Hello,

We supply outdoor robotics courses to schools and university groups. We need a solar powered four-wheel rover chassis, complete and wired, about 200 a year. Users add their own instruments and drive it by radio.

It carries 20 kg. The load goes in from above, is up to 180 × 180 × 100 mm, and must be held so that it cannot slide. With its battery but no load, the rover may weigh 18 kg, so that two pupils can lift it. It is stored on shelves with 700 × 480 × 400 mm of room (length, width, height).

Fully loaded, it should do at least 0.6 m/s on the level, climb 10 degree ramps and turn on the spot on dry concrete. If it is stopped on such a ramp, it should stay there. It needs 50 mm of ground clearance between the wheels, and 110 mm over the middle 200 mm of its width. Pupils will hit kerbs: allow for a knock on the front wheels as large as the loaded weight. One switch on the outside must stop all the wheels.

We already stock the solar panel: 20 W, 18 V, 1.1 A, 435 × 347 × 30 mm, 1.8 kg, with an aluminium frame that you may drill. We want an hour of level driving without sun, and a full recharge within two clear summer days. It works in dry weather, but must survive a passing shower.

We can pay 700 euros for each finished rover, and 15,000 euros once for tooling. A small sheet-metal firm will build it. It has no welding booth, and two fitters with hand tools do the assembly.

Please tell us what you would propose, and where it falls short.

Kind regards

# The design

**What the load and the floor ask of each wheel**

I allow 16 kg for the rover, so it weighs 36 kg loaded, or 353 N. Each wheel carries 88 N on flat ground. On rough ground two wheels across a diagonal can carry everything, 175 N each. The kerb knock is also 175 N on each front wheel.

With 190 mm wheels and 3% rolling resistance, level driving takes 353 × 0.03 × 0.095 / 4 = 0.25 N m a wheel. A 10 degree ramp takes 1.7 N m. Turning on the spot is the hard case, and it shapes the layout.

**Turning without a steering linkage**

Steered front wheels would roll more easily, but ordinary steering cannot turn on the spot, and it adds pivots and rods to a 700 euro product. I drive the two sides at different speeds instead. The wheels then scrub sideways.

The scrub depends on wheelbase and track. At 414 by 368 mm, each wheel needs 88 × 0.8 × 0.75 × 0.095 = 5.0 N m at a tyre friction of 0.8. The 0.75 is half the wheelbase over the distance from the rover's centre to the wheel. Using the shelf's full 700 mm would allow a 510 mm wheelbase, but raise this to 5.4 N m. I keep the shorter one.

**Four gearmotors, and why not worms**

Two larger motors with chains would need sprockets, tensioners and axle bearings. Four equal gearmotors need none of these. Each is a brushed 12 V motor on a three-stage spur gearbox of 115:1, rated at 5 N m and 10 N m peak. At 8,000 rpm the wheel turns at 70 rpm, or 0.70 m/s.

A worm gearbox could hold the rover on a ramp. At roughly 40% efficiency against 76%, it would need nearly twice the motor torque to turn on the spot, and would drain the battery faster. I choose spur gears, though they park worse.

The wheel hangs on the 8 mm output shaft. Its two bearings are 26.5 mm apart, and the tyre's middle is 37.5 mm outside the outer one. With 175 N up and 105 N sideways at the ground, they take about 800 and 620 N, before the gears' own push. Bearings of these sizes have static ratings of about 1,370 and 910 N. That push must be added before release, as the inner one has only 290 N to spare.

**A body above the wheels**

A box between the wheels would sit lower, but the motors point inward and would split its floor at both axles. I put the floor at 200 mm, 10 mm above the tyres. The body can then be 350 mm wide, to suit the 347 mm panel, with one clear floor. Even with the centre of gravity at 250 mm, it tips sideways only at about 36 degrees.

The drive board, payload and battery stand in a row on a 556 mm long body. The roof needs only 460 mm, so the ends slope between the two lengths. The panel lies flat. A tilting one would gain sun only while the rover faced the right way, and needs a hinge and a lock.

**Legs that bolt together**

With no welding, each axle is two arched cross plates closed on two folded motor brackets, which set the plates 82 mm apart. The arch leaves the middle open. Two side beams join the axles.

The cross plates are 2 mm S355. The kerb knock bends them through their thickness, and I estimate about 185 MPa, still to be tested. The motor brackets are cut from the same sheet, and the side beams from 2 mm S235. Two of the three bolts or studs on each bracket side sit in 5.2 mm holes, because ordinary coated holes would let the wheels lean.

**Light above, steel below**

The floor is a 1.5 mm steel tray, since legs and payload both pull on it. Side plates, end covers, deck, panel rails and bay walls are aluminium 5052 and weigh about 1.8 kg together. In steel they would add some 3.5 kg and break the 18 kg limit.

All are laser-cut, and all but the deck are folded. At 200 a year this needs no special tools. Pressed-in nuts let the fitters close the body from outside.

The payload stands in a bay 210 mm square. Its four walls are 70 mm high and slotted for straps, and nine M5 nuts lie in its floor. The leads on the floor run outside the walls.

**Where the tooling money goes**

Four wheels a rover make 800 a year, enough for moulds. The wheel centre is polypropylene and the TPE tyre is moulded over it. A turned hub and a steel disc carry the wheel, and steel bushes keep the screws' clamping force off the plastic.

**Battery, stop and leads**

On the level each motor draws about 0.6 A and the electronics up to 0.5 A, 2.9 A in all. A 12 V 7 Ah lead battery covers the hour. Full sun returns 7 Ah in 7 / 1.1 = 6.4 hours, and charging losses add about an hour. A lithium pack would be lighter, but the mass limit is met without it, so the price decides for lead.

The stop switch feeds the coils of four relays. At rest each relay parts its motor from the drive and shorts it, so the motor brakes. A 30 A fuse sits at the battery. Motor leads rise between the cross plates through floor grommets. The aerial is under the floor, outside the metal body.

**Building it and getting back in**

The fitters join both axles with the side beams on a flat table, then bolt this underframe to the tray. Wheels, bay, battery and board follow, then end covers, side plates, deck and rails. The panel comes last.

Six screws free the panel. A loop in its lead lets it be lifted and unplugged. The opening below exposes the payload, fuse and motor plugs. Battery and board come out behind the end covers, the battery tilted over the tray's edge.

**Check against the brief**

- Payload of 20 kg: bay of 210 × 210 mm, with more than 100 mm of height. Met for size. The load is held once it is bolted down or strapped. Two 25 mm straps with buckles, each 1 m long, come in the box with each rover, because without them a 180 mm load that has no bolt holes could slide 15 mm each way. Strength is to be tested.
- Mass: estimated at 15.3 kg with battery, against 18. Met on paper; to be weighed.
- Size: 604 × 418 × 354.5 mm over tyres, the wheels' centre screws and panel. Met.
- Clearance: 58 mm at the nuts close behind each wheel, 72 mm under the gearboxes, and about 126 mm over the middle 200 mm. Met.
- Speed: about 0.68 m/s loaded at 12 V. Met by calculation, but it falls toward 0.6 as the battery empties, and must be measured near the 10.6 V cut-off.
- Ramp: 1.7 N m of 5 rated. Met.
- Turning on the spot: at the rated 5 N m when friction is 0.8. A floor with 1.1 asks 7 N m, which the motors give only briefly. To be tested on real concrete. Above 0.8 it needs gearmotors rated at 7 N m, or a less grippy tyre.
- Staying on the ramp: missed. The shorted motors let the loaded rover creep, at an estimated 15 mm/s. It needs a chock until both rear gearmotors have spring-applied brakes, which they must get before release. The brakes' price and current are still to be worked out.
- Kerb knock: to be tested. If one wheel takes the whole 353 N, my estimate doubles to 370 MPa, above the 355 of S355, so the cross plates must go to 2.5 mm.
- Stop switch, an hour's driving and recharging: to be tested.
- Radio: the board has a 2.4 GHz controller. Its range is to be tested, and the sender is still to be chosen.
- Shower: a sponge strip round the deck opening leads run-off aside, but vents and fan grilles stay open. Both need rain hoods, which aren't drawn yet. To be tested.
- Price and tooling: not costed. Untooled sheet parts, brushed motors, a lead battery and no suspension serve them. Quotes must show at most 700 euros a rover and 15,000 for tooling before release.

The weakest spot is the motor bracket. When the loaded rover turns while standing on a diagonal, I estimate 235 MPa beside the gearbox screws, which is the whole yield strength of S235. All four brackets are therefore cut from S355, like the cross plates, for a margin of 355 / 235 = 1.5. They need a load test before release, and a trial must show that the rear pair's pressed-in studs hold in this harder sheet. The rigid frame causes this case, and is the price of leaving out springs. The model does not yet have the rear brakes, the rain hoods or the payload straps.

design.py (build123d, millimetres) builds the pieces and their assembly, and ends with product, the parts list, where each made piece names the folder of its shop programs. Its other words: bodies: what moves as one, the first standing still; joins: how the copies of a body hold; joints: a tree, each at 0 in the pose drawn; couples: gears, screws, belts and cables; rolls: how it runs on the floor; cables: drawn only; order: each copy with the way it comes from, and how far; show: about six seconds of the product at work; along: threaded on before the wire is fixed; carries: the load of its use; yearly: how many are made in a year; spec: the ratings, loads, sizes and flows of such a product; drives: what moves each axis; tools: tool points with their payload. Part 1 of 3:

FILE: design.py
"""Solar-roofed four-wheel skid-steer rover. The front is toward -y, the control side toward -x."""
from functools import cache
from math import acos, atan2, cos, degrees, hypot, radians, sin, tan

from build123d import *


SIDES = (-1, 1)
BASE = (Align.CENTER, Align.CENTER, Align.MIN)
HANG = (Align.CENTER, Align.CENTER, Align.MAX)

# Sheets and holes. Every bend has an inside radius of one thickness.
SKIN, PLATE = 1.5, 2
CLEAR = {2.5: 2.9, 3: 3.4, 4: 4.8, 5: 5.8}  # M4 and M5 are coarse, for the powder coat and the scatter of the bends
COAT_ROOM = 0.3
CLINCH_HOLE = {3: 4.2, 4: 5.4, 5: 6.4}
RELIEF = 2

# Axes
WHEELBASE, AXLE_Z = 414, 95
CORNERS = {"front right": (-1, -1), "front left": (1, -1), "rear right": (-1, 1), "rear left": (1, 1)}
WHEEL_ANGLE = {"front right": -59, "front left": -86, "rear right": -51, "rear left": -67}

# Body
BODY_L, BODY_W, FLOOR_Z, TOP_Z = 556, 350, 200, 317
SLOPE, COVER_KNEE, SIDE_KNEE = 29, 30, 25
BODY_H = TOP_Z - FLOOR_Z
SLOPE_L = (BODY_H - COVER_KNEE) / cos(radians(SLOPE))
TOP_Y = BODY_L / 2 - SLOPE_L * sin(radians(SLOPE))
INNER_X, INNER_Y = BODY_W / 2 - SKIN, BODY_L / 2 - SKIN
TRAY_H, LEDGE = 24, 23
TRAY_TOP = FLOOR_Z + SKIN
SKIRT_SCREW_H = 14
SIDE_SCREW_Y = (-240, -120, 0, 120, 240)
END_SCREW_X = (-130, 0, 130)
TAB_SCREW_S, TAB_SCREW_DEPTH = (30, 80), 12.5
TAB_FROM, TAB_TO = 3, 95  # the end cover's side tabs, along its slope
VENT_X, VENT_S, VENT_L, VENT_W, VENT_PITCH, VENTS = 131, 49, 40, 2, 8, 7
COVER_GROMMET_X = 50
GROMMET_D, GROMMET_HOLE, GROMMET_BORE = 22, 16, 11
DECK_SCREW_X, DECK_SCREW_Y = 90, 217.5
HATCH_L, HATCH_W, HATCH_FRONT_W, HATCH_STEP_Y, HATCH_R = 380, 280, 180, -125, 12  # the opening under the roof, for loading and service
UPSTAND_W, UPSTAND_H, UPSTAND_GAP = 8, 10, 2  # it leads the water that runs off the roof round the hatch
DECK_SOCKET = (-117, -160)

# Control side: y, and height over the body's lower edge
SIDE_GROMMETS = ((-170, 85), (172, 79))
SOCKET_AT, LOGIC_AT, SELECTOR_AT, STOP_AT, FAN_AT = (131, 68), (89, 68), (-9, 54), (-51, 54), (-106, 56)
SOCKET_CUT, SOCKET_PITCH, SOCKET_PINS, SOCKET_DEPTH = (19, 12), 25, 7.2, 16  # XT60E-F
SMALL_ROCKER = dict(bezel=(15, 21), cut=(13, 19.2), depth=13, paddle=(10, 15), tab=4.8)  # KCD1
LARGE_ROCKER = dict(bezel=(25, 30), cut=(22, 27.5), depth=20, paddle=(19, 23), tab=6.3)  # KCD4
SPADE_L, POLE_GAP, THROW_GAP, RECEPTACLE_TAIL = 8, 11, 8, 12.5
RED_SLEEVE, YELLOW_SLEEVE = 5.2, 6.6  # over the crimp barrels for 0.3 to 1.5 and for 4 to 6 mm2
LOGIC_TABS = [(0, s * THROW_GAP / 2) for s in SIDES]
STOP_TABS = [(s * POLE_GAP / 2, y) for s in SIDES for y in (0, -THROW_GAP)]
SELECTOR_TABS = [(s * POLE_GAP / 2, k * THROW_GAP) for s in SIDES for k in (-1, 0, 1)]
FAN_SIZE, FAN_T, FAN_PITCH, GRILLE_D, GRILLE_BAR = 40, 10, 32, 31, 3  # 40 mm fan
STUD_D, STUD_L = 3, 18  # flush studs carry the fans

# Roof
PANEL_L, PANEL_W, PANEL_H, PANEL_TOP = 435, 347, 30, 354.5
FRAME_LIP, FRAME_WALL, LIP_T = 9, 1.5, 1.2
GLASS_T, RIBBON_T, CELL_T, BACK_T = 3.2, 0.2, 0.3, 0.6
BACK_Z = PANEL_TOP - LIP_T - GLASS_T - RIBBON_T - CELL_T - BACK_T
CELL_W, CELL_L, STRINGS, CELLS, STRING_PITCH, CELL_PITCH, CELLS_Y = 78, 39, 4, 9, 82, 42.5, 7
RIBBON_X = (-23.4, 7.8)
JUNCTION, JUNCTION_Y, GLAND_L, GLAND_GAP = (60, 50, 18), -175, 10, 20
RAIL_Z = TOP_Z + SKIN
RAIL_DIP, RAIL_END_TAB, RAIL_MID_TAB, RAIL_RAMP = 7, 49, 30, 8
RAIL_SCREW_Y, RAIL_SCREW_Z = (-183, 0, 183), 338
RAIL_FOOT_X, RAIL_PLAY = 162, 2  # slots set the rails to the panel's width

# Underframe: x from the middle, heights over the axle
FRAME_TOP = FLOOR_Z - AXLE_Z
LEG_ANGLE, LEG_X, KNEE_H, FOOT_H = 36, 144, 49, -9
ARCH_X, ARCH_H = 77, 63
ARCH_HOLE_X, ARCH_HOLE_H, ARCH_HOLE_D = (-72, 0, 72), 69, 4
LEG_BOLTS = ((111, 33.5), (132, 33.5), (132, 2))
FITTED_HOLE = 5.2  # masked from the coat; the two outer bolts of the three set the axle's camber
LEG_HOLES = (FITTED_HOLE, CLEAR[5], FITTED_HOLE)
LEG_STUD_D, LEG_STUD_L = 5, 15  # flush studs in the rear brackets take the nuts that face outward
LEG_FLANGE, LEG_FLANGE_L, RIVET_S, RIVET_DEPTH, RIVET_D, RIVET_HEAD = 21, 62, (13, 33), 11.5, 6, 0.8
TOP_FLANGE, TOP_FLANGE_X, TOP_BOLT_X, TOP_BOLT_DEPTH = 24, 98, (-85, 0, 85), 14
BRACKET_W, BRACKET_TOP, BRACKET_FOOT, BRACKET_ROOF = 82, 73, -21, 26
CHEEK_TOE = 9  # the cheeks run down past the gearbox's lower screws, and end this deep at the web's foot
BEAM_W, BEAM_SLOT, BEAM_SLOT_PITCH, BEAM_SLOTS = 38, (50, 11), 71, 4
BEAM_L = WHEELBASE - BRACKET_W - 2
BEAM_LIP, BEAM_LIP_L = 12, 282
MOTOR_GROMMET_X = 96

# Gearmotor: z along the output from the back of its case, y up
BOX_W, BOX_LOW, BOX_HIGH, BOX_T, LID_T, LID_BOSS = 58, -23, 68, 17, 2, 5
BOX_X = LEG_X - PLATE - LID_BOSS - LID_T - BOX_T
MOUNT_PITCH, MOUNT_BOSS, PILOT_D = (36, 25), 8, 26
BACK_STEP, BACK_STEP_W, BACK_STEP_Y = 0.5, 38, 18
LID_SCREWS = [(s * 25.5, y) for s in SIDES for y in (-19.5, 12, 64.5)]
MOTOR_H, CAN_D, CAN_L, CAP_L, TAG_L, TAG_GAP = 51, 36, 50, 7, 5, 22
SHAFT_D, SHAFT_FLAT, SHAFT_END, SHAFT_THREAD = 8, 3, 61, 9  # tapped M3 in its end
BACK_BEARING, BACK_BEARING_Z = dict(d=19, w=6, inner=11.5), -1  # 698
WHEEL_BEARING, WHEEL_BEARING_Z = dict(d=22, w=7, inner=12.5), 25  # 608, in the lid's nose
NOSE_LIP = 1
PINION, SHIFT, BACKLASH, PIN_D, ARMATURE_SHAFT = 12, 0.3, 0.06, 3, 3.2
STAGES = ((0.4, 75), (0.5, 63), (0.8, 42))  # module and teeth of each wheel, from the motor on
LEVELS = ((2.6, 4.8), (5.2, 9), (9.4, 16.5))
SPANS = [module * (PINION + teeth) / 2 for module, teeth in STAGES]

# Wheel: z outward from the face of its disc
DISC_X, DISC_D = 166, 84
WHEEL_D, TYRE_W, TYRE_MID, CROWN = 190, 40, 18, 2
GROOVES, GROOVE_DEPTH, GROOVE_W = 30, 3, 5
SECTORS, FACE_R, RIM_R, RIM_H, WALL = 5, 85, 88, 36.5, 2.5
BOSS_R, BOSS_FOOT, BOSS_H = 17, 39.5, 41.4
RECESS_W, RECESS_ANGLE, RECESS_DRAFT, DRAFT = 10, 7.7, 2, 1
WHEEL_SCREW_R = 33
BUSH_D, BUSH_HOLE, BUSH_FLANGE_D, BUSH_FLANGE_T = 8, 8.3, 10.5, 0.8  # steel bushes stand on the disc and keep the screws' preload off the plastic
HUB_X = BOX_X + WHEEL_BEARING_Z + WHEEL_BEARING["w"]
HUB_SEAT = DISC_X - PLATE - HUB_X
HUB_D, LAND_D, LAND_L, SPIGOT_D, TIP_D, TIP_HOLE = 34, 12, 2, 12, 6, 6.3
HUB_SCREW_R, HUB_THREAD, SET_SCREW_D, SET_SCREW_L, SET_SCREW_Z, SET_SCREW_ANGLES = 12.5, 8, 6, 12, 7.5, (0, 144)
BORE_DEPTH, BORE_DRILL, BORE_DRILL_DEPTH = 30, 7.8, 31
HUB_END = DISC_X - HUB_X + BOSS_H - WALL

# The payload's bay, in the middle of the floor under the hatch: four walls with slots for 25 mm straps, and a grid of M5 nuts
BAY, BAY_H, BAY_FOOT, BAY_SCREW_DEPTH, BAY_SCREW_S = 210, 70, 21, 12.5, (-75, -25, 25, 75)
LASH_SLOT, LASH_PITCH, LASH_H, TIE_PITCH = (32, 6), 100, 56, 70

BATTERY, BATTERY_Y, BATTERY_TAG = (151, 65, 94), 190, (62, 20)  # 12 V 7 Ah block, which comes out behind the rear cover
BATTERY_TOP = TRAY_TOP + SKIN + BATTERY[2]
FUSE_HOLDER, FUSE_LEAD_X, FUSE_Z = (26, 14, 40), 15, 260
STRAP_X, STRAP_W, STRAP_SCREW, STRAP_FOOT, CRADLE_H = -25, 30, 54, 63, 16
PAD_L, PAD_T, PAD_SQUEEZED = 56, 12, 8
STRAP_INSIDE = (BATTERY[1] + 2, BATTERY[2] + PAD_SQUEEZED)
CHARGER, CHARGER_AT, CHARGER_HOLES, CHARGER_EAR = (56, 96, 25), (-140, -172), (42, 108), 2.5
CHARGER_PITCH, CHARGER_WIRE_H = 9, 10
BOARD, BOARD_Y, STANDOFF_L = (140, 100, 1.6), -207, 10
BOARD_HOLES = [*[(s * 65, y) for s in SIDES for y in (-45, 0, 45)], (-5, 45)]
BOARD_TOP = FLOOR_Z + STANDOFF_L + BOARD[2]
RADIO_AT, RADIO_JACK = (0, -25), (6, 6.4, 3.2)  # the radio module on the board, and its U.FL jack
AERIAL_AT, AERIAL_D, AERIAL_L, AERIAL_GAP = (0, -134), 10, 35, 4  # under the floor, and clear of what passes under the arches
SMA_D, SMA_PITCH, SMA_L, SMA_HOLE, SMA_HEX, SMA_TAIL = 6.35, 0.706, 11, 6.8, 8, 7  # RP-SMA, 1/4-36
CLIP_X, BATTERY_CLIP_X, CLIP_Y, BATTERY_CLIP_Y = 156, 137, (-40, 35, 110), (-190, -90, 10, 110)
WALL_CLIP_Y, WALL_CLIP_Z = (-45, 45), 228
CLIP, LARGE_CLIP = (6, 3.2), (10, 5)  # their windows
# Keyed plugs: length, width, socket height, grip height, pitch, poles. Each job has a kind of its own, so that none goes into another's socket.
PLUGS = {"XT60": (15.6, 8.2, 15.7, 8, 7.2, 2), "XT30": (10.2, 5.2, 10.7, 6, 5, 2), "VH": (7.9, 8.5, 9.4, 7, 3.96, 2), "XH6": (17.4, 5.8, 7, 2, 2.5, 6), "XH": (7.4, 5.8, 7, 2, 2.5, 2)}
PLUG_GRIP = 0.04
PIN_HOLE = {"XT60": 4.5, "XT30": 1.8, "VH": 1.7, "XH6": 0.95, "XH": 1}
PORTS = {  # the board's sockets
    "battery": ("XT60", 48, -40), "charge": ("VH", -52, -41), "switches": ("XH6", -50, -14),
    **{name: ("XT30", -51.5 + 31 * k, 43) for k, name in enumerate(("rear right", "front right", "front left", "rear left"))},
    "right fan": ("XH", -54, -27), "left fan": ("XH", 28, -42),
}


# ---------------------------------------------------------------- shared features

def polar(r, angle):
    return Vector(r * cos(radians(angle)), r * sin(radians(angle)))


def setback(angle, t):
    """From the outer mould line of a bend to the start of its radius."""
    return 2 * t * tan(radians(angle / 2))


def fold(plane, start, end, angle, t):
    """Adds a bend along start-end, with the flat on its left, toward the plane's +z.
    Gives the flange's outer face: x along the bend, y away from the mould line."""
    a, b = plane.from_local_coords(start), plane.from_local_coords(end)
    along = (a - b).normalized()
    out = plane.z_dir.cross(along)
    with BuildSketch(Plane((a + b) / 2, x_dir=along, z_dir=-out)) as edge:
        Rectangle((a - b).length, t, align=(Align.CENTER, Align.MIN))
    axis = Axis(a + plane.z_dir * 2 * t, along)
    revolve(edge.sketch, axis, angle)
    return Plane((a + b) / 2 + out * setback(angle, t), x_dir=along, z_dir=plane.z_dir.rotate(Axis((0, 0, 0), along), angle))


def flange(plane, start, end, t, height, holes=(), hole=0, mitre=0, angle=90, play=0):
    """Adds a bend and a plain flange, with holes placed from the middle of the mould line."""
    face = fold(plane, start, end, angle, t)
    half, root = (Vector(start) - Vector(end)).length / 2, setback(angle, t)
    with BuildSketch(face) as flat:
        Polygon((-half, root), (half, root), (half - mitre, height), (-half + mitre, height), align=None)
        fillet(flat.vertices().group_by(Axis.Y)[-1], 2)
        if holes:
            with Locations(*holes):
                if play:
                    SlotOverall(hole + play, hole, rotation=90, mode=Mode.SUBTRACT)
                else:
                    Circle(hole / 2, mode=Mode.SUBTRACT)
    extrude(flat.sketch, t, dir=face.z_dir)


def turned(*profile, mode=Mode.ADD):
    """Adds a body of revolution about z, from its (r, z) corners."""
    with BuildSketch(Plane.XZ) as section:
        Polygon(*profile, align=None)
    revolve(section.sketch, Axis.Z, mode=mode)


def mirrored(half):
    """A whole outline from its right half."""
    return [*half, *[(-x, y) for x, y in reversed(half)]]


# ---------------------------------------------------------------- body

AXLE_Y = [s * WHEELBASE / 2 for s in SIDES]
PLATE_FACES = [(y + s * BRACKET_W / 2, s) for y in AXLE_Y for s in SIDES]
FLOOR_BOLTS = [(x, y + s * TOP_BOLT_DEPTH) for y, s in PLATE_FACES for x in TOP_BOLT_X]
FLOOR_GROMMETS = [(s * MOTOR_GROMMET_X, y) for y in AXLE_Y for s in SIDES]
STRAP_SCREWS = [(STRAP_X, BATTERY_Y + s * STRAP_SCREW) for s in SIDES]
CHARGER_SCREWS = [(CHARGER_AT[0] + s * CHARGER_HOLES[0] / 2, CHARGER_AT[1] + k * CHARGER_HOLES[1] / 2) for s in SIDES for k in SIDES]
STANDOFFS = [(x, BOARD_Y + y) for x, y in BOARD_HOLES]
BAY_SIDES = ((0, -1), (0, 1), (-1, 0), (1, 0))
BAY_SCREWS = [(a * (BAY / 2 + BAY_SCREW_DEPTH) + b * v, b * (BAY / 2 + BAY_SCREW_DEPTH) + a * v) for a, b in BAY_SIDES for v in BAY_SCREW_S]
TIE_DOWNS = [(j * TIE_PITCH, k * TIE_PITCH) for j in (-1, 0, 1) for k in (-1, 0, 1)]
# The screws in the end cover's tabs: y, and height over the body's lower edge
TAB_SCREWS = [Vector(BODY_L / 2, COVER_KNEE) + polar(s, 90 + SLOPE) + polar(TAB_SCREW_DEPTH, 180 + SLOPE) for s in TAB_SCREW_S]


def make_floor_tray():
    x, y = INNER_X - 2 * SKIN, INNER_Y - 2 * SKIN
    with BuildPart() as tray:
        with BuildSketch():
            Rectangle(2 * x, 2 * (y - RELIEF))
            Rectangle(2 * (x - RELIEF), 2 * y)
            for places, d in ((FLOOR_BOLTS, CLEAR[5]), (FLOOR_GROMMETS, GROMMET_HOLE), (STRAP_SCREWS + CHARGER_SCREWS + BAY_SCREWS, CLINCH_HOLE[4]),
                              (TIE_DOWNS, CLINCH_HOLE[5]), (STANDOFFS, CLINCH_HOLE[3]), ([AERIAL_AT], SMA_HOLE)):
                with Locations(*places):
                    Circle(d / 2, mode=Mode.SUBTRACT)
        extrude(amount=SKIN)
        for s in SIDES:
            flange(Plane.XY, (s * x, -s * (y - RELIEF)), (s * x, s * (y - RELIEF)), SKIN, TRAY_H, [(v, SKIRT_SCREW_H) for v in SIDE_SCREW_Y], CLINCH_HOLE[4])
            flange(Plane.XY, (s * (x - RELIEF), s * y), (-s * (x - RELIEF), s * y), SKIN, TRAY_H, [(v, SKIRT_SCREW_H) for v in END_SCREW_X], CLINCH_HOLE[4])
    return tray.part


def make_bay_wall():
    """The face toward the payload lies on z = 0, and the foot points away from it."""
    end, root = BAY / 2 - 1, 2 * PLATE
    with BuildPart() as wall:
        with BuildSketch() as face:
            Polygon(*mirrored([(end, root), (end, BAY_H)]), align=None)
            fillet(face.vertices().group_by(Axis.Y)[-1], 6)
            with Locations((0, LASH_H)), GridLocations(LASH_PITCH, 0, 2, 1):
                SlotOverall(*LASH_SLOT, mode=Mode.SUBTRACT)
        extrude(amount=PLATE)
        flange(Plane.XY, (-end, root), (end, root), PLATE, BAY_FOOT, [(v, BAY_SCREW_DEPTH) for v in BAY_SCREW_S], CLEAR[4])
    return wall.part


def side_plate(controls):
    """Outer face on z = 0, y up; on the control side x is the rover's y."""
    top = BODY_H - 2 * SKIN
    half_top = BODY_L / 2 - (top - SIDE_KNEE) * tan(radians(SLOPE))
    with BuildPart() as plate:
        with BuildSketch() as face:
            Polygon(*mirrored([(BODY_L / 2, 0), (BODY_L / 2, SIDE_KNEE), (half_top, top)]), align=None)
            fillet(face.vertices().group_by(Axis.Y)[0], 2)
            with Locations(*[(y, SKIRT_SCREW_H) for y in SIDE_SCREW_Y], *[(s * p.X, p.Y) for p in TAB_SCREWS for s in SIDES]):
                Circle(CLEAR[4] / 2, mode=Mode.SUBTRACT)
            with Locations(*SIDE_GROMMETS):
                Circle(GROMMET_HOLE / 2, mode=Mode.SUBTRACT)
            with Locations(FAN_AT):
                Circle(GRILLE_D / 2, mode=Mode.SUBTRACT)
                for s in SIDES:
                    Rectangle(GRILLE_D + 2, GRILLE_BAR, rotation=s * 45)
                with GridLocations(FAN_PITCH, FAN_PITCH, 2, 2):
                    Circle(STUD_D / 2, mode=Mode.SUBTRACT)
            if controls:
                for place, rocker in ((LOGIC_AT, SMALL_ROCKER), (SELECTOR_AT, LARGE_ROCKER), (STOP_AT, LARGE_ROCKER)):
                    with Locations(place):
                        Rectangle(*[v + COAT_ROOM for v in rocker["cut"]], mode=Mode.SUBTRACT)
                with Locations(SOCKET_AT):
                    Rectangle(*SOCKET_CUT, mode=Mode.SUBTRACT)
                    with GridLocations(SOCKET_PITCH, 0, 2, 1):
                        Circle(CLEAR[2.5] / 2, mode=Mode.SUBTRACT)
        extrude(amount=SKIN)
        flange(Plane.XY, (half_top, top), (-half_top, top), SKIN, LEDGE, [(y, BODY_W / 2 - RAIL_FOOT_X) for y in RAIL_SCREW_Y], CLINCH_HOLE[4], mitre=LEDGE - 2 * SKIN)
    return plate.part


def make_control_side_plate():
    return side_plate(controls=True)


def make_plain_side_plate():  # the far side, with the second fan
    return side_plate(controls=False)


def make_end_cover():
    """The outer face of the slope lies on z = 0, with y up the slope from the knee."""
    x, low, high = INNER_X - 2 * SKIN, setback(SLOPE, SKIN), SLOPE_L - setback(90 - SLOPE, SKIN)
    with BuildPart() as cover:
        with BuildSketch():
            Polygon(*mirrored([(x, low), (x, high)]), align=None)
            with Locations((0, VENT_S)):
                with GridLocations(2 * VENT_X, VENT_PITCH, 2, VENTS):
                    Rectangle(VENT_L, VENT_W, mode=Mode.SUBTRACT)
                with GridLocations(2 * COVER_GROMMET_X, 0, 2, 1):
                    Circle(GROMMET_HOLE / 2, mode=Mode.SUBTRACT)
        extrude(amount=SKIN)
        facet = fold(Plane.XY, (-x, low), (x, low), SLOPE, SKIN)
        with BuildSketch(facet):
            Polygon(*mirrored([(x, low), (INNER_X, low + 2 * SKIN), (INNER_X, COVER_KNEE)]), align=None)
            with Locations(*[(v, COVER_KNEE - SKIRT_SCREW_H) for v in END_SCREW_X]):
                Circle(CLEAR[4] / 2, mode=Mode.SUBTRACT)
        extrude(amount=SKIN)
        flange(Plane.XY, (x, high), (-x, high), SKIN, LEDGE, [(s * DECK_SCREW_X, TOP_Y - DECK_SCREW_Y) for s in SIDES], CLINCH_HOLE[4], mitre=LEDGE - 2, angle=90 - SLOPE)
        middle = (TAB_FROM + TAB_TO) / 2
        for s in SIDES:
            start, end = ((s * x, TAB_FROM), (s * x, TAB_TO))[::s]
            flange(Plane.XY, start, end, SKIN, LEDGE, [(s * (middle - v), TAB_SCREW_DEPTH) for v in TAB_SCREW_S], CLINCH_HOLE[4], mitre=5)
    return cover.part


DECK_SCREWS = [(s * DECK_SCREW_X, k * DECK_SCREW_Y) for k in SIDES for s in SIDES]
FOOT_SCREWS = [(s * RAIL_FOOT_X, y) for s in SIDES for y in RAIL_SCREW_Y]


def make_deck():
    with BuildPart() as deck:
        with BuildSketch() as frame:
            RectangleRounded(BODY_W, 2 * round(TOP_Y), 4)
            Polygon(*mirrored([(HATCH_FRONT_W / 2, -HATCH_L / 2), (HATCH_FRONT_W / 2, HATCH_STEP_Y), (HATCH_W / 2, HATCH_STEP_Y), (HATCH_W / 2, HATCH_L / 2)]), align=None, mode=Mode.SUBTRACT)
            fillet(frame.vertices().filter_by(lambda v: abs(v.Y) < HATCH_L / 2 + 1), HATCH_R)
            with Locations(*DECK_SCREWS, *FOOT_SCREWS):
                Circle(CLEAR[4] / 2, mode=Mode.SUBTRACT)
            with Locations(DECK_SOCKET):
                Rectangle(*SOCKET_CUT, mode=Mode.SUBTRACT)
                with GridLocations(SOCKET_PITCH, 0, 2, 1):
                    Circle(CLEAR[2.5] / 2, mode=Mode.SUBTRACT)
        extrude(amount=SKIN)
    return deck.part


def make_hatch_upstand():
    """A length of sponge strip, stuck round the hatch and the deck's socket, with its ends glued together."""
    with BuildPart() as strip:
        with BuildSketch():
            for out, mode in ((UPSTAND_GAP + UPSTAND_W, Mode.ADD), (UPSTAND_GAP, Mode.SUBTRACT)):
                RectangleRounded(HATCH_W + 2 * out, HATCH_L + 2 * out, HATCH_R + out, mode=mode)
        extrude(amount=UPSTAND_H)
    return strip.part


def make_panel_rail():
    end, root, top = PANEL_L / 2, 2 * SKIN, PANEL_TOP - RAIL_Z
    dip, tab, mid = top - RAIL_DIP, end - RAIL_END_TAB, RAIL_MID_TAB / 2
    with BuildPart() as rail:
        with BuildSketch() as face:
            Polygon(*mirrored([(end, root), (end, top), (tab, top), (tab - RAIL_RAMP, dip), (mid + RAIL_RAMP, dip), (mid, top)]), align=None)
            fillet([v for v in face.vertices().group_by(Axis.Y)[-1] if abs(v.X) > tab + 1], 5)
            with Locations(*[(y, RAIL_SCREW_Z - RAIL_Z) for y in RAIL_SCREW_Y]):
                Circle(CLEAR[4] / 2, mode=Mode.SUBTRACT)
        extrude(amount=SKIN)
        flange(Plane.XY, (-end, root), (end, root), SKIN, LEDGE, [(y, BODY_W / 2 - RAIL_FOOT_X) for y in RAIL_SCREW_Y], CLEAR[4], play=RAIL_PLAY)
    return rail.part


# ---------------------------------------------------------------- underframe

def on_leg(s, out=0):
    """A point s up the slanted edge of the leg from its knee, and out from that edge."""
    return Vector(LEG_X, KNEE_H) + polar(s, 90 + LEG_ANGLE) + polar(out, LEG_ANGLE)


def inner_edge(h):
    return ARCH_X + (ARCH_H - h) * tan(radians(LEG_ANGLE))


def make_cross_plate():
    """The face toward the motor brackets lies on z = 0, with the origin at axle height."""
    low, high, top = on_leg(0, -2 * PLATE), on_leg(LEG_FLANGE_L, -2 * PLATE), FRAME_TOP - 2 * PLATE
    knee = on_leg(-2 * PLATE / tan(radians(LEG_ANGLE)), -2 * PLATE)
    with BuildPart() as plate:
        with BuildSketch() as face:
            Polygon(*mirrored([(ARCH_X, ARCH_H), (inner_edge(FOOT_H), FOOT_H), (LEG_X, FOOT_H), (knee.X, knee.Y), (high.X, high.Y), (TOP_FLANGE_X, top)]), align=None)
            fillet(face.vertices().group_by(Axis.Y)[0], 3)
            fillet(face.vertices().filter_by(lambda v: abs(v.Y - ARCH_H) < 0.1), 2)
            for (x, h), d in zip(LEG_BOLTS, LEG_HOLES):
                with Locations((-x, h), (x, h)):
                    Circle(d / 2, mode=Mode.SUBTRACT)
            with Locations(*[(x, ARCH_HOLE_H) for x in ARCH_HOLE_X]):
                Circle(ARCH_HOLE_D / 2, mode=Mode.SUBTRACT)
        extrude(amount=PLATE)
        flange(Plane.XY, (TOP_FLANGE_X, top), (-TOP_FLANGE_X, top), PLATE, TOP_FLANGE, [(x, TOP_BOLT_DEPTH) for x in TOP_BOLT_X], CLEAR[5])
        for s in SIDES:
            start, end = ((s * low.X, low.Y), (s * high.X, high.Y))[::s]
            flange(Plane.XY, start, end, PLATE, LEG_FLANGE, [(s * (LEG_FLANGE_L / 2 - v), RIVET_DEPTH) for v in RIVET_S], RIVET_D)
    return plate.part


def motor_bracket(holes):
    """The face toward the wheel lies on z = 0, with the origin on the axle."""
    x, top = BRACKET_W / 2 - 2 * PLATE, BRACKET_TOP - 2 * PLATE
    high, nose = top - RELIEF, LEG_BOLTS[0][1]
    cheek = [(BRACKET_FOOT, 2 * PLATE), (BRACKET_FOOT, CHEEK_TOE), (FOOT_H, LEG_X - inner_edge(FOOT_H)), (nose, LEG_X - inner_edge(nose)), (nose + 10, LEG_X - inner_edge(nose)),
             (top + 1.5, BRACKET_ROOF), (top + 1.5, 3 * PLATE), (high, 2 * PLATE)]
    with BuildPart() as bracket:
        with BuildSketch():
            Polygon(*mirrored([(x, BRACKET_FOOT), (x, high), (x - RELIEF, high), (x - RELIEF, top)]), align=None)
            Circle(PILOT_D / 2 + 0.25, mode=Mode.SUBTRACT)
            with GridLocations(*MOUNT_PITCH, 2, 2):
                Circle(CLEAR[4] / 2, mode=Mode.SUBTRACT)
        extrude(amount=PLATE)
        flange(Plane.XY, (x - RELIEF, top), (-x + RELIEF, top), PLATE, BRACKET_ROOF)
        middle = (BRACKET_FOOT + high) / 2
        for s in SIDES:
            with BuildSketch(fold(Plane.XY, *((s * x, BRACKET_FOOT), (s * x, high))[::s], 90, PLATE)) as side:
                Polygon(*[(s * (middle - h), depth) for h, depth in cheek][::s], align=None)
                fillet(side.vertices().filter_by(lambda v: v.Y > 4 * PLATE), 3)
                for (v, h), d in zip(LEG_BOLTS, holes):
                    with Locations((s * (middle - h), LEG_X - v)):
                        Circle(d / 2, mode=Mode.SUBTRACT)
            extrude(amount=PLATE)
    return bracket.part


def make_motor_bracket():
    return motor_bracket(LEG_HOLES)


def make_rear_motor_bracket():
    return motor_bracket([LEG_STUD_D] * len(LEG_BOLTS))


BEAM_SCREW_Y = (WHEELBASE - BRACKET_W) / 2 - RIVET_DEPTH


def make_side_beam():
    """The outer face lies on z = 0, y up the leg; between the legs its lower edge is folded inward."""
    end, root = BEAM_LIP_L / 2, 2 * PLATE - BEAM_W / 2
    with BuildPart() as beam:
        with BuildSketch():
            RectangleRounded(BEAM_L, BEAM_W, 3)
            with Locations((0, root)):
                Rectangle(BEAM_LIP_L + 2 * RELIEF, BEAM_W, align=(Align.CENTER, Align.MAX), mode=Mode.SUBTRACT)
            with Locations((0, root)), GridLocations(BEAM_LIP_L + RELIEF, 0, 2, 1):
                Circle(RELIEF / 2, mode=Mode.SUBTRACT)
            with GridLocations(BEAM_SLOT_PITCH, 0, BEAM_SLOTS, 1):
                SlotOverall(*BEAM_SLOT, mode=Mode.SUBTRACT)
            with GridLocations(2 * BEAM_SCREW_Y, RIVET_S[1] - RIVET_S[0], 2, 2):
                Circle(CLEAR[4] / 2, mode=Mode.SUBTRACT)
        extrude(amount=PLATE)
        flange(Plane.XY, (-end, root), (end, root), PLATE, BEAM_LIP)
    return beam.part


# ---------------------------------------------------------------- wheel

def make_wheel_hub():
    """Its 8 H7 bore takes the gearmotor's flatted shaft. The centre screw bears on its tip, runs into the shaft and draws its land against the bearing."""
    land, rim, pilot, tip, end, c = LAND_D / 2, HUB_D / 2, SPIGOT_D / 2, TIP_D / 2, HUB_END + WALL, 0.5
    point = BORE_DRILL / 2 / tan(radians(59))
    with BuildPart() as hub:
        turned((0, 0), (land - 0.3, 0), (land, 0.3), (land, LAND_L), (rim - c, LAND_L), (rim, LAND_L + c), (rim, HUB_SEAT - c), (rim - c, HUB_SEAT), (pilot, HUB_SEAT),
               (pilot, HUB_END - 1), (pilot - 1, HUB_END), (tip, HUB_END), (tip, end - 0.3), (tip - 0.3, end), (0, end))
        turned((0, 0), (SHAFT_D / 2 + c, 0), (SHAFT_D / 2, c), (SHAFT_D / 2, BORE_DEPTH), (BORE_DRILL / 2, BORE_DEPTH), (BORE_DRILL / 2, BORE_DRILL_DEPTH), (0, BORE_DRILL_DEPTH + point), mode=Mode.SUBTRACT)
        Cylinder(CLEAR[3] / 2, end, align=BASE, mode=Mode.SUBTRACT)
        with Locations((0, 0, HUB_SEAT)), PolarLocations(HUB_SCREW_R, SECTORS, 180 / SECTORS):
            Cylinder(2, HUB_THREAD, align=HANG, mode=Mode.SUBTRACT)
            Cylinder(1.65, HUB_SEAT, align=HANG, mode=Mode.SUBTRACT)
        for angle in SET_SCREW_ANGLES:
            with Locations(Plane((0, 0, SET_SCREW_Z), z_dir=polar(1, angle))):
                Cylinder(SET_SCREW_D / 2, rim + 1, align=BASE, mode=Mode.SUBTRACT)
    return hub.part


def make_wheel_disc():
    with BuildPart() as disc:
        with BuildSketch():
            Circle(DISC_D / 2)
            Circle(SPIGOT_D / 2 + 0.25, mode=Mode.SUBTRACT)
            with PolarLocations(HUB_SCREW_R, SECTORS, 180 / SECTORS):
                Circle(CLEAR[4] / 2, mode=Mode.SUBTRACT)
            with PolarLocations(WHEEL_SCREW_R, SECTORS):
                Circle(CLINCH_HOLE[4] / 2, mode=Mode.SUBTRACT)
        extrude(amount=PLATE)
    return disc.part


def recess_half_width(r):
    return RECESS_W / 2 + (r - BOSS_R) * tan(radians(RECESS_ANGLE))


def wheel_recess(grow=0):
    """One wedge along +x; grown by the wall, it is the rib that the recess makes on the inside."""
    floor, top = WALL - 2 * grow, BOSS_H + 2
    lean, rim_lean = tan(radians(RECESS_DRAFT)), tan(radians(DRAFT))
    with BuildPart() as wedge:
        for z in (floor, top):
            more = grow + (z - BOSS_FOOT) * lean
            with BuildSketch(Plane.XY.offset(z)):
                Polygon(*[(r, s * (recess_half_width(r) + more)) for r, s in ((5, -1), (100, -1), (100, 1), (5, 1))], align=None)
        loft(ruled=True)
        near = lambda z: BOSS_R - grow + (BOSS_FOOT - z) * lean
        far = lambda z: FACE_R + 2 * grow + (z - RIM_H) * rim_lean
        turned((near(floor - 1), floor - 1), (far(floor - 1), floor - 1), (far(top + 1), top + 1), (near(top + 1), top + 1), mode=Mode.INTERSECT)
    return wedge.part


@cache
def wheel_outside():
    """The wheel centre as a solid body: a shallow cone with a domed boss and five deep wedges."""
    with BuildPart() as body:
        with BuildSketch(Plane.XZ):
            with BuildLine():
                Polyline((4, BOSS_H), (0, BOSS_H), (0, 0), (RIM_R, 0), (RIM_R - RIM_H * tan(radians(DRAFT)), RIM_H), (FACE_R + 0.5, RIM_H), (BOSS_R - 0.5, BOSS_FOOT), (BOSS_R - 1.5, BOSS_FOOT + 1))
                RadiusArc((BOSS_R - 1.5, BOSS_FOOT + 1), (4, BOSS_H), -120)
            make_face()
        revolve(axis=Axis.Z)
        with PolarLocations(0, SECTORS):
            add(wheel_recess(), mode=Mode.SUBTRACT)
        fillet(body.edges().filter_by(lambda e: e.geom_type not in (GeomType.CIRCLE, GeomType.LINE) and e.length > 50 and e.center().Z > RIM_H), 1.2)
        with BuildSketch(Plane.XY.offset(BOSS_H - 1)), PolarLocations(9.5, 3):
            SlotOverall(7, 3.5)
        extrude(amount=1, mode=Mode.SUBTRACT)
    return body.part


@cache
def wheel_room():
    """The hollow behind the face, less the sleeve that centres the wheel on the hub's spigot."""
    ceiling, mouth, bore = BOSS_H - WALL, 18, SPIGOT_D / 2 + 0.05
    lean = tan(radians(DRAFT))
    with BuildPart() as room:
        turned((0, 0), (RIM_R - WALL, 0), (RIM_R - WALL - (RIM_H - WALL) * lean, RIM_H - WALL), (BOSS_R - WALL - 1, BOSS_FOOT - WALL), (BOSS_R - WALL - 3, ceiling - 0.6), (bore + 2.4, ceiling - 0.4),
               (bore + 2, mouth), (bore + 0.8, mouth), (bore + 0.25, mouth + 0.6), (bore, ceiling), (0, ceiling))
        with PolarLocations(0, SECTORS):
            add(wheel_recess(WALL), mode=Mode.SUBTRACT)
    return room.part


@cache
def make_wheel_centre():
    with BuildPart() as centre:
        add(wheel_outside())
        add(wheel_room(), mode=Mode.SUBTRACT)
        with PolarLocations(WHEEL_SCREW_R, SECTORS):
            Cylinder(BUSH_HOLE / 2, WALL, align=BASE, mode=Mode.SUBTRACT)
        with Locations((0, 0, BOSS_H)):
            Cylinder(TIP_HOLE / 2, WALL, align=HANG, mode=Mode.SUBTRACT)
    return centre.part


@cache
def make_tyre():
    r, inner, outer = WHEEL_D / 2, TYRE_MID - TYRE_W / 2, TYRE_MID + TYRE_W / 2
    shoulder, lug = 5, 5.5
    with BuildPart() as tyre:
        with BuildSketch(Plane.XZ):
            with BuildLine():
                tread = ThreePointArc((r - CROWN, inner + shoulder), (r, TYRE_MID), (r - CROWN, outer - shoulder))
                top = RadiusArc(tread @ 1, (r - CROWN - shoulder - 1, outer), -7)
                bottom = RadiusArc(tread @ 0, (r - CROWN - shoulder - 1, inner), 7)
                Polyline(top @ 1, (FACE_R + 0.65, outer), (FACE_R + 0.6, RIM_H), (RIM_R - RIM_H * tan(radians(DRAFT)), RIM_H), (RIM_R, 0), (RIM_R - 2, 0), (RIM_R - 1.6, inner), bottom @ 1)
            make_face()
            with Locations((r, TYRE_MID)):
                RegularPolygon(0.5, 4, mode=Mode.SUBTRACT)
        revolve(axis=Axis.Z)
        with BuildSketch(Plane.XY.offset(inner)):
            with PolarLocations(r, GROOVES, 180 / GROOVES):
                Polygon((-GROOVE_DEPTH, -GROOVE_W / 4), (0.5, -GROOVE_W * 0.55), (0.5, GROOVE_W * 0.55), (-GROOVE_DEPTH, GROOVE_W / 4), align=None)
        extrude(amount=TYRE_W, mode=Mode.SUBTRACT)
        with BuildPart() as lugs:  # they key the tyre into a corner of each recess
            with PolarLocations(0, SECTORS), Locations((FACE_R - 3, recess_half_width(FACE_R) - 2, WALL)):
                Cone(lug + 0.6, lug, outer - WALL, rotation=(0, 0, -80), align=BASE)
            Cylinder(RIM_R - 1.5, outer, align=BASE, mode=Mode.INTERSECT)
            add(wheel_outside(), mode=Mode.SUBTRACT)
    return tyre.part


def make_battery_cradle():
    x, y = BATTERY[0] / 2, BATTERY[1] / 2 - 5
    with BuildPart() as cradle:
        with BuildSketch():
            Rectangle(2 * x, 2 * y)
            with Locations((STRAP_X, 0)):
                RectangleRounded(STRAP_W, 2 * STRAP_FOOT, 2)
                with GridLocations(0, 2 * STRAP_SCREW, 1, 2):
                    Circle(CLEAR[4] / 2, mode=Mode.SUBTRACT)
        extrude(amount=SKIN)
        for s in SIDES:
            flange(Plane.XY, (s * x, -s * y), (s * x, s * y), SKIN, CRADLE_H)
    return cradle.part


def make_battery_strap():
    y, top = STRAP_INSIDE[0] / 2, STRAP_INSIDE[1]
    with BuildPart() as strap:
        with BuildSketch(Plane.YZ) as hat:
            Polygon(*mirrored([(y, top), (y, 0), (STRAP_FOOT, 0), (STRAP_FOOT, SKIN), (y + SKIN, SKIN), (y + SKIN, top + SKIN)]), align=None)
            corners = lambda *places: [v for v in hat.vertices() if any(hypot(abs(v.X) - a, v.Y - b) < 0.01 for a, b in places)]
            fillet(corners((y, top), (y + SKIN, SKIN)), SKIN)
            fillet(corners((y, 0), (y + SKIN, top + SKIN)), 2 * SKIN)
        extrude(amount=STRAP_W / 2, both=True)
        with GridLocations(0, 2 * STRAP_SCREW, 1, 2):
            Cylinder(CLEAR[4] / 2, SKIN, align=BASE, mode=Mode.SUBTRACT)
    return strap.part


def make_battery_pad():
    with BuildPart() as pad:
        with BuildSketch():
            RectangleRounded(STRAP_W, PAD_L, 2)
        extrude(amount=PAD_T)
    return pad.part


def make_drive_board():
    with BuildPart() as board:
        with BuildSketch():
            RectangleRounded(*BOARD[:2], 3)
            with Locations(*BOARD_HOLES):
                Circle(1.6, mode=Mode.SUBTRACT)
            for kind, x, y in PORTS.values():
                with Locations((x, y)), GridLocations(PLUGS[kind][4], 0, PLUGS[kind][5], 1):
                    Circle(PIN_HOLE[kind] / 2, mode=Mode.SUBTRACT)
        extrude(amount=BOARD[2])
    return board.part


# ---------------------------------------------------------------- the bought gearmotor

def gear_centres():
    """Motor, first cluster, second cluster and output."""
    motor, second = Vector(0, MOTOR_H), Vector(0, SPANS[2])
    gap = MOTOR_H - SPANS[2]
    swing = degrees(acos((SPANS[1] ** 2 + gap ** 2 - SPANS[0] ** 2) / (2 * SPANS[1] * gap)))
    return [motor, second + polar(SPANS[1], 90 - swing), second, Vector(0, 0)]


GEAR_AT = gear_centres()


def gear_angles(output):
    """How each shaft stands so that its teeth mesh, from the motor to the output."""
    angles = [output]
    for k in (2, 1, 0):
        line = GEAR_AT[k] - GEAR_AT[k + 1]
        way = degrees(atan2(line.Y, line.X))
        angles.insert(0, way + 180 - 180 / PINION - (angles[0] - way) * STAGES[k][1] / PINION)
    return angles


def teeth(module, count, shift, low, high):
    """Adds a 20 degree involute spur gear with a tooth on +x."""
    pressure = radians(20)
    pitch = module * count / 2
    base, root, tip = pitch * cos(pressure), pitch + module * (shift - 1.25), pitch + module * (shift + 1)
    half_at_pitch = radians(90 / count) + (module * shift * tan(pressure) - BACKLASH / 4) / pitch
    half = lambda r: degrees(half_at_pitch + tan(pressure) - pressure - tan(acos(base / r)) + acos(base / r))
    foot = max(base, root)
    up, down = ([polar(r, s * half(r)) for r in (foot, (foot + tip) / 2, tip)] for s in SIDES)
    next_flank = 360 / count - half(foot)
    gap = [polar(root, half(foot)), polar(root, next_flank)]
    with BuildLine() as tooth:
        ThreePointArc(*up)
        Line(up[-1], down[-1])
        ThreePointArc(*down)
        Polyline(*([down[0], *gap, polar(foot, next_flank)] if base > root else gap))
    outline = Wire([edge.rotate(Axis.Z, 360 * k / count) for k in range(count) for edge in tooth.edges()])
    extrude(Pos(0, 0, low) * Face(outline), high - low, dir=(0, 0, 1))


def make_gearbox_case():
    with BuildPart() as case:
        with BuildSketch(), Locations((0, (BOX_LOW + BOX_HIGH) / 2)):
            RectangleRounded(BOX_W, BOX_HIGH - BOX_LOW, 2.5)
        extrude(amount=BOX_T)
        with BuildSketch(Plane.XY.offset(2)):
            with Locations((0, (BOX_LOW + BOX_HIGH) / 2)):
                Rectangle(BOX_W - 3, BOX_HIGH - BOX_LOW - 3)
            with Locations(*LID_SCREWS):
                Circle(3, mode=Mode.SUBTRACT)
        extrude(amount=BOX_T, mode=Mode.SUBTRACT)
        with BuildSketch():  # the back stands a little proud round the motor's seat
            with Locations((0, (BOX_LOW + BOX_HIGH) / 2)):
                RectangleRounded(BOX_W, BOX_HIGH - BOX_LOW, 2.5)
            with Locations((0, BACK_STEP_Y)):
                RectangleRounded(BACK_STEP_W, BOX_HIGH, 2, align=(Align.CENTER, Align.MIN), mode=Mode.SUBTRACT)
        extrude(amount=-BACK_STEP)
        with GridLocations(*MOUNT_PITCH, 2, 2):
            Cylinder(3.5, BOX_T - 2, align=BASE)
            Cone(4, 5, MOUNT_BOSS, align=HANG)
            Cylinder(2, MOUNT_BOSS, align=HANG, mode=Mode.SUBTRACT)
            Cylinder(2.15, BOX_T, align=BASE, mode=Mode.SUBTRACT)
        seat, width = BACK_BEARING["d"] / 2, BACK_BEARING["w"]
        turned((0, -5), (seat, -5), (seat + 1.5, 0), (seat + 2, 0), (seat + 2, BACK_BEARING_Z + width - 0.2), (0, BACK_BEARING_Z + width - 0.2))
        Cylinder(7, 12, mode=Mode.SUBTRACT)
        with Locations((0, 0, BACK_BEARING_Z)):
            Cylinder(seat, width, align=BASE, mode=Mode.SUBTRACT)
        with Locations(GEAR_AT[0]):
            Cylinder(6.5, 2, align=BASE, mode=Mode.SUBTRACT)
        with Locations(*[p + (0, 0, 0.5) for p in GEAR_AT[1:3]]):
            Cylinder(PIN_D / 2, 2, align=BASE, mode=Mode.SUBTRACT)
        with Locations(*LID_SCREWS):
            Cylinder(1.5, 2 * BOX_T, mode=Mode.SUBTRACT)
    return case.part

def make_gearbox_lid():
    with BuildPart() as lid:
        with BuildSketch():
            with Locations((0, (BOX_LOW + BOX_HIGH) / 2)):
                RectangleRounded(BOX_W, BOX_HIGH - BOX_LOW, 2.5)
            with Locations(*LID_SCREWS):
                Circle(CLEAR[3] / 2, mode=Mode.SUBTRACT)
        extrude(amount=LID_T)
        with GridLocations(*MOUNT_PITCH, 2, 2):
            Cylinder(4.5, LID_T + LID_BOSS, align=BASE)
            Cylinder(3.5, 2, align=HANG)
            Cylinder(2.15, 20, mode=Mode.SUBTRACT)
        seat, depth = WHEEL_BEARING["d"] / 2, WHEEL_BEARING_Z + WHEEL_BEARING["w"] - BOX_T
        nose = depth + NOSE_LIP
        turned((0, 0), (PILOT_D / 2, 0), (PILOT_D / 2, nose - 0.5), (PILOT_D / 2 - 0.5, nose), (0, nose))
        Cylinder(seat - 2, nose, align=BASE, mode=Mode.SUBTRACT)
        Cylinder(seat, depth, align=BASE, mode=Mode.SUBTRACT)
        with Locations(*GEAR_AT[1:3]):
            Cylinder(PIN_D / 2, LID_T - 0.5, align=BASE, mode=Mode.SUBTRACT)
    return lid.part


def make_gear_pin():
    with BuildPart() as pin:
        Cylinder(PIN_D / 2, BOX_T + LID_T - 1, align=BASE)
    return pin.part


def cluster(stage):
    """The wheel of one stage and the pinion of the next, on a sleeve that runs on a fixed pin."""
    with BuildPart() as gear:
        with Locations((0, 0, 2.1)):
            Cylinder(2.4, BOX_T - 2.2, align=BASE)
        teeth(*STAGES[stage], -SHIFT, *LEVELS[stage])
        teeth(STAGES[stage + 1][0], PINION, SHIFT, LEVELS[stage][1], LEVELS[stage + 1][1] + 0.2)
        Cylinder(PIN_D / 2 + 0.025, BOX_T, align=BASE, mode=Mode.SUBTRACT)
    return gear.part


def make_first_cluster_gear():
    return cluster(0)


def make_second_cluster_gear():
    return cluster(1)


def make_output_shaft():
    r, tail, back, front = SHAFT_D / 2, -4, BACK_BEARING_Z + BACK_BEARING["w"], WHEEL_BEARING_Z
    with BuildPart() as shaft:
        turned((0, tail), (r - 0.5, tail), (r, tail + 0.5), (r, back), (r + 1, back), (r + 1, front), (r, front), (r, SHAFT_END - 0.5), (r - 0.5, SHAFT_END), (0, SHAFT_END))
        teeth(*STAGES[2], -SHIFT, *LEVELS[2])
        with Locations((SHAFT_FLAT + r, 0, SHAFT_END)):
            Box(SHAFT_D, SHAFT_D, SHAFT_END - front - WHEEL_BEARING["w"] - 3, align=HANG, mode=Mode.SUBTRACT)
        with Locations((0, 0, SHAFT_END)):
            Cylinder(1.5, SHAFT_THREAD, align=HANG, mode=Mode.SUBTRACT)
    return shaft.part


def inner_ring(w, inner, **_):
    with BuildPart() as ring:
        turned((SHAFT_D / 2, 0), (inner / 2, 0), (inner / 2, w), (SHAFT_D / 2, w))
    return ring.part


def outer_ring(d, w, inner):  # with its balls and shields as one body
    r, land, shield = d / 2, d / 2 - 1.4, inner / 2 + 0.03
    with BuildPart() as ring:
        turned((land, 0), (r, 0), (r, w), (land, w), (land, w - 0.3), (shield, w - 0.3), (shield, 0.3), (land, 0.3))
    return ring.part


def make_motor_can():
    """A 555 can with its flux ring and front bush."""
    r, bush = CAN_D / 2, ARMATURE_SHAFT / 2 + 0.02
    with BuildPart() as can:
        turned((bush, 2), (bush, -4), (4, -4), (4, -1), (r - 1, -1), (r - 1, -CAN_L), (r, -CAN_L), (r, -33), (r + 0.8, -33), (r + 0.8, -4), (r, -4), (r, -1), (r - 1, 0), (6.5, 0), (6.5, 2))
        with Locations((0, 0, -CAN_L + 6)), PolarLocations(r, 4, 45):
            Box(4, 8, 3, mode=Mode.SUBTRACT)
    return can.part


def make_motor_magnet():
    with BuildPart() as magnet:
        with BuildSketch(Plane.XZ):
            Polygon((12, -38), (CAN_D / 2 - 1, -38), (CAN_D / 2 - 1, -9), (12, -9), align=None)
        revolve(axis=Axis.Z, revolution_arc=130)
    return magnet.part


def make_motor_end_cap():
    """With the rear bush, two brushes and their solder tags."""
    r, bush, back = CAN_D / 2, ARMATURE_SHAFT / 2 + 0.02, -CAN_L - CAP_L
    with BuildPart() as cap:
        turned((bush, back), (r - 2, back), (r - 0.5, back + 1.5), (r - 0.5, -CAN_L), (r - 1, -CAN_L), (r - 1, -CAN_L + 1.5), (r - 3, -CAN_L + 1.5), (r - 3, back + 2), (4, back + 2), (4, back + 4), (bush, back + 4))
        with Locations((0, 0, -CAN_L - 0.5)), GridLocations(20.1, 0, 2, 1):
            Box(12, 4, 3.5)
        with Locations((0, 0, back)), GridLocations(TAG_GAP, 0, 2, 1):
            Box(0.6, 3.5, TAG_L, align=HANG)
    return cap.part


def make_motor_armature():
    r, back = ARMATURE_SHAFT / 2, -CAN_L - CAP_L
    with BuildPart() as armature:
        turned((0, back), (r, back), (r, back + 4.1), (4, back + 4.1), (4, -44), (7, -43), (9.5, -40), (9.5, -7), (7, -5), (3, -5), (3, -4.1), (r, -4.1), (r, LEVELS[0][1]), (0, LEVELS[0][1]))
        with BuildSketch(Plane.XY.offset(-36)):
            Circle(11.5)
            with PolarLocations(11.5, 5):
                Rectangle(5, 2, mode=Mode.SUBTRACT)
        extrude(amount=25)
        teeth(STAGES[0][0], PINION, SHIFT, LEVELS[0][0] - 0.2, LEVELS[0][1] + 0.2)
    return armature.part


# ---------------------------------------------------------------- the bought solar panel

def frame_length(length, holes=()):
    """A mitred length of the panel's frame: outer face on x = 0, top on z = 0."""
    shelf, foot = BACK_Z - PANEL_TOP, 12
    with BuildPart() as bar:
        with BuildSketch(Plane.XZ):
            Polygon((0, 0), (0, -PANEL_H), (foot, -PANEL_H), (foot, LIP_T - PANEL_H), (FRAME_WALL, LIP_T - PANEL_H), (FRAME_WALL, shelf - LIP_T), (FRAME_LIP, shelf - LIP_T), (FRAME_LIP, shelf),
                    (FRAME_WALL, shelf), (FRAME_WALL, -LIP_T), (FRAME_LIP, -LIP_T), (FRAME_LIP, 0), align=None)
            with Locations((0, -7), (0, 7 - PANEL_H), (0, 4.5 - PANEL_H)):
                Rectangle(0.8, 1.2, mode=Mode.SUBTRACT)
        extrude(amount=length / 2, both=True)
        with BuildSketch():
            Polygon((0, -length / 2), (foot, foot - length / 2), (foot, length / 2 - foot), (0, length / 2), align=None)
        extrude(amount=-PANEL_H, mode=Mode.INTERSECT)
        for y in holes:
            with Locations(Plane((0, y, RAIL_SCREW_Z - PANEL_TOP), z_dir=(1, 0, 0))):
                Cylinder(CLINCH_HOLE[4] / 2, FRAME_WALL, align=BASE, mode=Mode.SUBTRACT)
    return bar.part


def make_panel_frame_side():
    return frame_length(PANEL_L, RAIL_SCREW_Y)


def make_panel_frame_end():
    return frame_length(PANEL_W)


def slab(width, length, t):
    with BuildPart() as sheet:
        Box(width, length, t, align=BASE)
    return sheet.part


def make_panel_backsheet():
    return slab(PANEL_W - 2 * FRAME_WALL, PANEL_L - 2 * FRAME_WALL, BACK_T)


def make_panel_glass():
    return slab(PANEL_W - 2 * FRAME_WALL - 3, PANEL_L - 2 * FRAME_WALL - 3, GLASS_T)


def make_solar_cell():
    return slab(CELL_W, CELL_L, CELL_T)


def make_cell_ribbon():
    return slab(1.2, (CELLS - 1) * CELL_PITCH + CELL_L, RIBBON_T)


def make_junction_box():
    with BuildPart() as box:
        Box(*JUNCTION, align=HANG)
        fillet(box.edges().filter_by(Axis.Z), 5)
        with Locations(Plane((0, JUNCTION[1] / 2, -JUNCTION[2] / 2), x_dir=(1, 0, 0), z_dir=(0, 1, 0))), GridLocations(GLAND_GAP, 0, 2, 1):
            Cone(6, 4.5, GLAND_L, align=BASE)
    return box.part


# ---------------------------------------------------------------- other bought units

def rocker_case(bezel, cut, depth, paddle, tab, spades):
    """The panel's face lies on z = 0; a sprung arm at each end snaps behind the panel."""
    with BuildPart() as case:
        Box(*bezel, 2, align=BASE)
        chamfer(case.edges().group_by(Axis.Z)[-1], 0.6)
        Box(cut[0] - 0.2, cut[1] - 0.2, depth, align=HANG)
        with Locations((0, 0, -0.2)), GridLocations(0, cut[1] - 1.8, 1, 2):
            Box(cut[0], 1.6, depth - 2.5, align=HANG, mode=Mode.SUBTRACT)
        y = cut[1] / 2
        with BuildSketch(Plane.YZ):
            for s in SIDES:
                Polygon(*[(s * a, b) for a, b in ((y - 0.8, 2 - depth), (y - 0.1, 2 - depth), (y + 0.7, -SKIN - 0.6), (y + 0.7, -SKIN), (y - 0.1, -SKIN), (y - 0.1, -0.5), (y - 0.8, -0.5))][::s], align=None)
        extrude(amount=cut[0] / 4, both=True)
        with Locations((0, 0, -3)):
            Box(paddle[0] + 0.4, paddle[1] + 0.4, 6, align=BASE, mode=Mode.SUBTRACT)
        with Locations(*[(x, y, -depth) for x, y in spades]):
            Box(tab, 0.8, SPADE_L, align=HANG)
    return case.part


def rocker_paddle(paddle, rise, **_):
    w, h = paddle
    with BuildPart() as rocker:
        with BuildSketch(Plane.YZ):
            with BuildLine():
                face = ThreePointArc((h / 2, 2.6), (0, 2.6 + rise / 4), (-h / 2 + 1.5, 2.6 + rise))
                Polyline(face @ 1, (-h / 2, 1), (-h / 2, -3), (h / 2, -3), face @ 0)
            make_face()
        extrude(amount=w / 2, both=True)
    return rocker.part


def make_logic_switch():
    return rocker_case(**SMALL_ROCKER, spades=LOGIC_TABS)


def make_stop_switch():
    return rocker_case(**LARGE_ROCKER, spades=STOP_TABS)


def make_charge_selector():
    return rocker_case(**LARGE_ROCKER, spades=SELECTOR_TABS)


def make_red_paddle():
    return rocker_paddle(rise=4, **SMALL_ROCKER)


def make_black_paddle():
    return rocker_paddle(rise=6, **LARGE_ROCKER)


def tab_receptacle(tab, sleeve):
    """A crimped, fully sleeved receptacle. The tab's tip lies on z = 0, and the lead leaves toward +z."""
    with BuildPart() as receptacle:
        with BuildSketch(Plane.XY.offset(0.5 - SPADE_L)):
            RectangleRounded(tab + 2.4, 3.6, 1)
            Rectangle(tab, 0.8 - PLUG_GRIP, mode=Mode.SUBTRACT)
        extrude(amount=SPADE_L)
        with Locations((0, 0, 0.5)):
            Cylinder(sleeve / 2, RECEPTACLE_TAIL - 0.5, align=BASE)
    return receptacle.part


def keyed(length, width, cut, mode=Mode.ADD):
    """The outline of an XT plug: two corners are cut off at the minus end."""
    x, y = length / 2, width / 2
    return Polygon((x, -y), (x, y), (cut - x, y), (-x, y - cut), (-x, cut - y), (cut - x, -y), align=None, mode=mode)


def make_charge_socket():
    """An XT60E-F: it takes an XT60 male plug."""
    with BuildPart() as socket:
        with BuildSketch():
            Polygon(*mirrored([(10, -8), (12, -6), (17, -6), (17, 6), (12, 6), (10, 8)]), align=None)
        extrude(amount=3.5)
        Box(SOCKET_CUT[0] - 0.4, SOCKET_CUT[1] - 0.4, SOCKET_DEPTH - 4, align=HANG)
        with BuildSketch(Plane.XY.offset(3.5)):
            keyed(16, 8.6, 2.4)
        extrude(amount=-8, mode=Mode.SUBTRACT)
        with BuildSketch(Plane.XY.offset(-4.5)):
            keyed(13.6, 6.2, 1.7)
            with GridLocations(SOCKET_PINS, 0, 2, 1):
                Circle(1.75, mode=Mode.SUBTRACT)
        extrude(amount=8)
        with GridLocations(SOCKET_PINS, 0, 2, 1), Locations((0, 0, 4 - SOCKET_DEPTH)):
            Cylinder(2.2, 4, align=HANG)
        with Locations((0, 0, 3.5)), GridLocations(SOCKET_PITCH, 0, 2, 1):
            CounterBoreHole(CLEAR[2.5] / 2, 2.7, 1.8)
    return socket.part


def make_panel_plug():
    """The XT60 male plug on the solar panel's lead."""
    length, width, _, grip, *_ = PLUGS["XT60"]
    with BuildPart() as plug:
        with BuildSketch():
            keyed(length, width, 2.3)
        extrude(amount=grip)
        with BuildSketch():
            keyed(length, width, 2.3)
            keyed(13.6 - PLUG_GRIP, 6.2 - PLUG_GRIP, 1.7, mode=Mode.SUBTRACT)
        extrude(amount=-7.5)
        with GridLocations(SOCKET_PINS, 0, 2, 1):
            Cylinder(1.75, 7, align=HANG)
    return plug.part


def make_fan_frame():
    with BuildPart() as frame:
        with BuildSketch():
            RectangleRounded(FAN_SIZE, FAN_SIZE, 3)
            Circle(19, mode=Mode.SUBTRACT)
            with GridLocations(FAN_PITCH, FAN_PITCH, 2, 2):
                Circle(CLEAR[3] / 2, mode=Mode.SUBTRACT)
        extrude(amount=FAN_T)
        with BuildSketch():
            Circle(10)
            for s in SIDES:
                Rectangle(39, 2.5, rotation=s * 45)
        extrude(amount=1.5)
        Cylinder(3, 7, align=BASE)
    return frame.part


def make_fan_rotor():
    with BuildPart() as rotor:
        turned((3, 2), (10, 2), (10, 9), (9.5, 9.5), (0, 9.5), (0, 7), (3, 7))
        with Locations((0, 0, 5.7)), PolarLocations(13.5, 7):
            Box(8.6, 8.5, 0.8, rotation=(42, 0, 0))
    return rotor.part


def make_battery():
    with BuildPart() as block:
        Box(*BATTERY, align=BASE)
        fillet(block.edges().filter_by(Axis.Z), 4)
        with BuildSketch(Plane.XY.offset(BATTERY[2] - 14)):
            Rectangle(*BATTERY[:2])
            RectangleRounded(BATTERY[0] - 1, BATTERY[1] - 1, 3.5, mode=Mode.SUBTRACT)
        extrude(amount=1, mode=Mode.SUBTRACT)
        with Locations((BATTERY_TAG[0], 0, BATTERY[2])), GridLocations(0, 2 * BATTERY_TAG[1], 1, 2):
            with Locations((-10, 0, 0)):
                Box(3, 6.3, 4.4, align=BASE)
            with Locations((-5, 0, 4)):
                Box(10, 6.3, 0.8)
    return block.part


def make_fuse_holder():
    """Its back lies on x = 0, its leads leave above and below, and the cap over the fuse pulls off toward +x."""
    depth, width, height = FUSE_HOLDER
    cap = FUSE_LEAD_X + 4
    with BuildPart() as holder:
        Box(cap, width, height, align=(Align.MIN, Align.CENTER, Align.CENTER))
        Box(depth, width - 3, height - 12, align=(Align.MIN, Align.CENTER, Align.CENTER))
        fillet(holder.edges().group_by(Axis.X)[-1], 2)
    return holder.part


def hexagon(across, height):
    with BuildSketch() as outline:
        RegularPolygon(across / 2, 6, major_radius=False)
    extrude(outline.sketch, height)


def make_aerial_socket():
    """An RP-SMA bulkhead jack, with the lead to the radio crimped into its tail."""
    with BuildPart() as jack:
        hexagon(SMA_HEX, 2)
        turned(*shank(SMA_D, SMA_L), (2.5, 0), (2.5, SMA_TAIL), (0, SMA_TAIL))
    return jack.part


def make_aerial():
    r = AERIAL_D / 2
    with BuildPart() as stub:
        turned((0, 0), (r, 0), (r, 12), (r - 1, AERIAL_L), (0, AERIAL_L))
        fillet(stub.edges().group_by(Axis.Z)[-1], 3)
        Cylinder(SMA_D / 2, SMA_L - SKIN - AERIAL_GAP, align=BASE, mode=Mode.SUBTRACT)
    return stub.part


def make_charge_controller():
    w, l, h = CHARGER
    with BuildPart() as unit:
        Box(w, l, h, align=BASE)
        chamfer(unit.edges().group_by(Axis.Z)[-1], 3)
        with BuildSketch():
            RectangleRounded(w, CHARGER_HOLES[1] + 12, 4)
            with GridLocations(*CHARGER_HOLES, 2, 2):
                Circle(CLEAR[4] / 2, mode=Mode.SUBTRACT)
        extrude(amount=CHARGER_EAR)
        with Locations((0, 14, h)):
            Box(44, 30, 0.6, align=HANG, mode=Mode.SUBTRACT)
        with Locations((0, 8 - l / 2, h)), GridLocations(CHARGER_PITCH, 0, 4, 1):
            Hole(2.5, 12)
        with Locations(Plane((0, -l / 2, CHARGER_WIRE_H), x_dir=(1, 0, 0), z_dir=(0, -1, 0))), GridLocations(CHARGER_PITCH, 0, 4, 1):
            Hole(2.5, 2)
    return unit.part
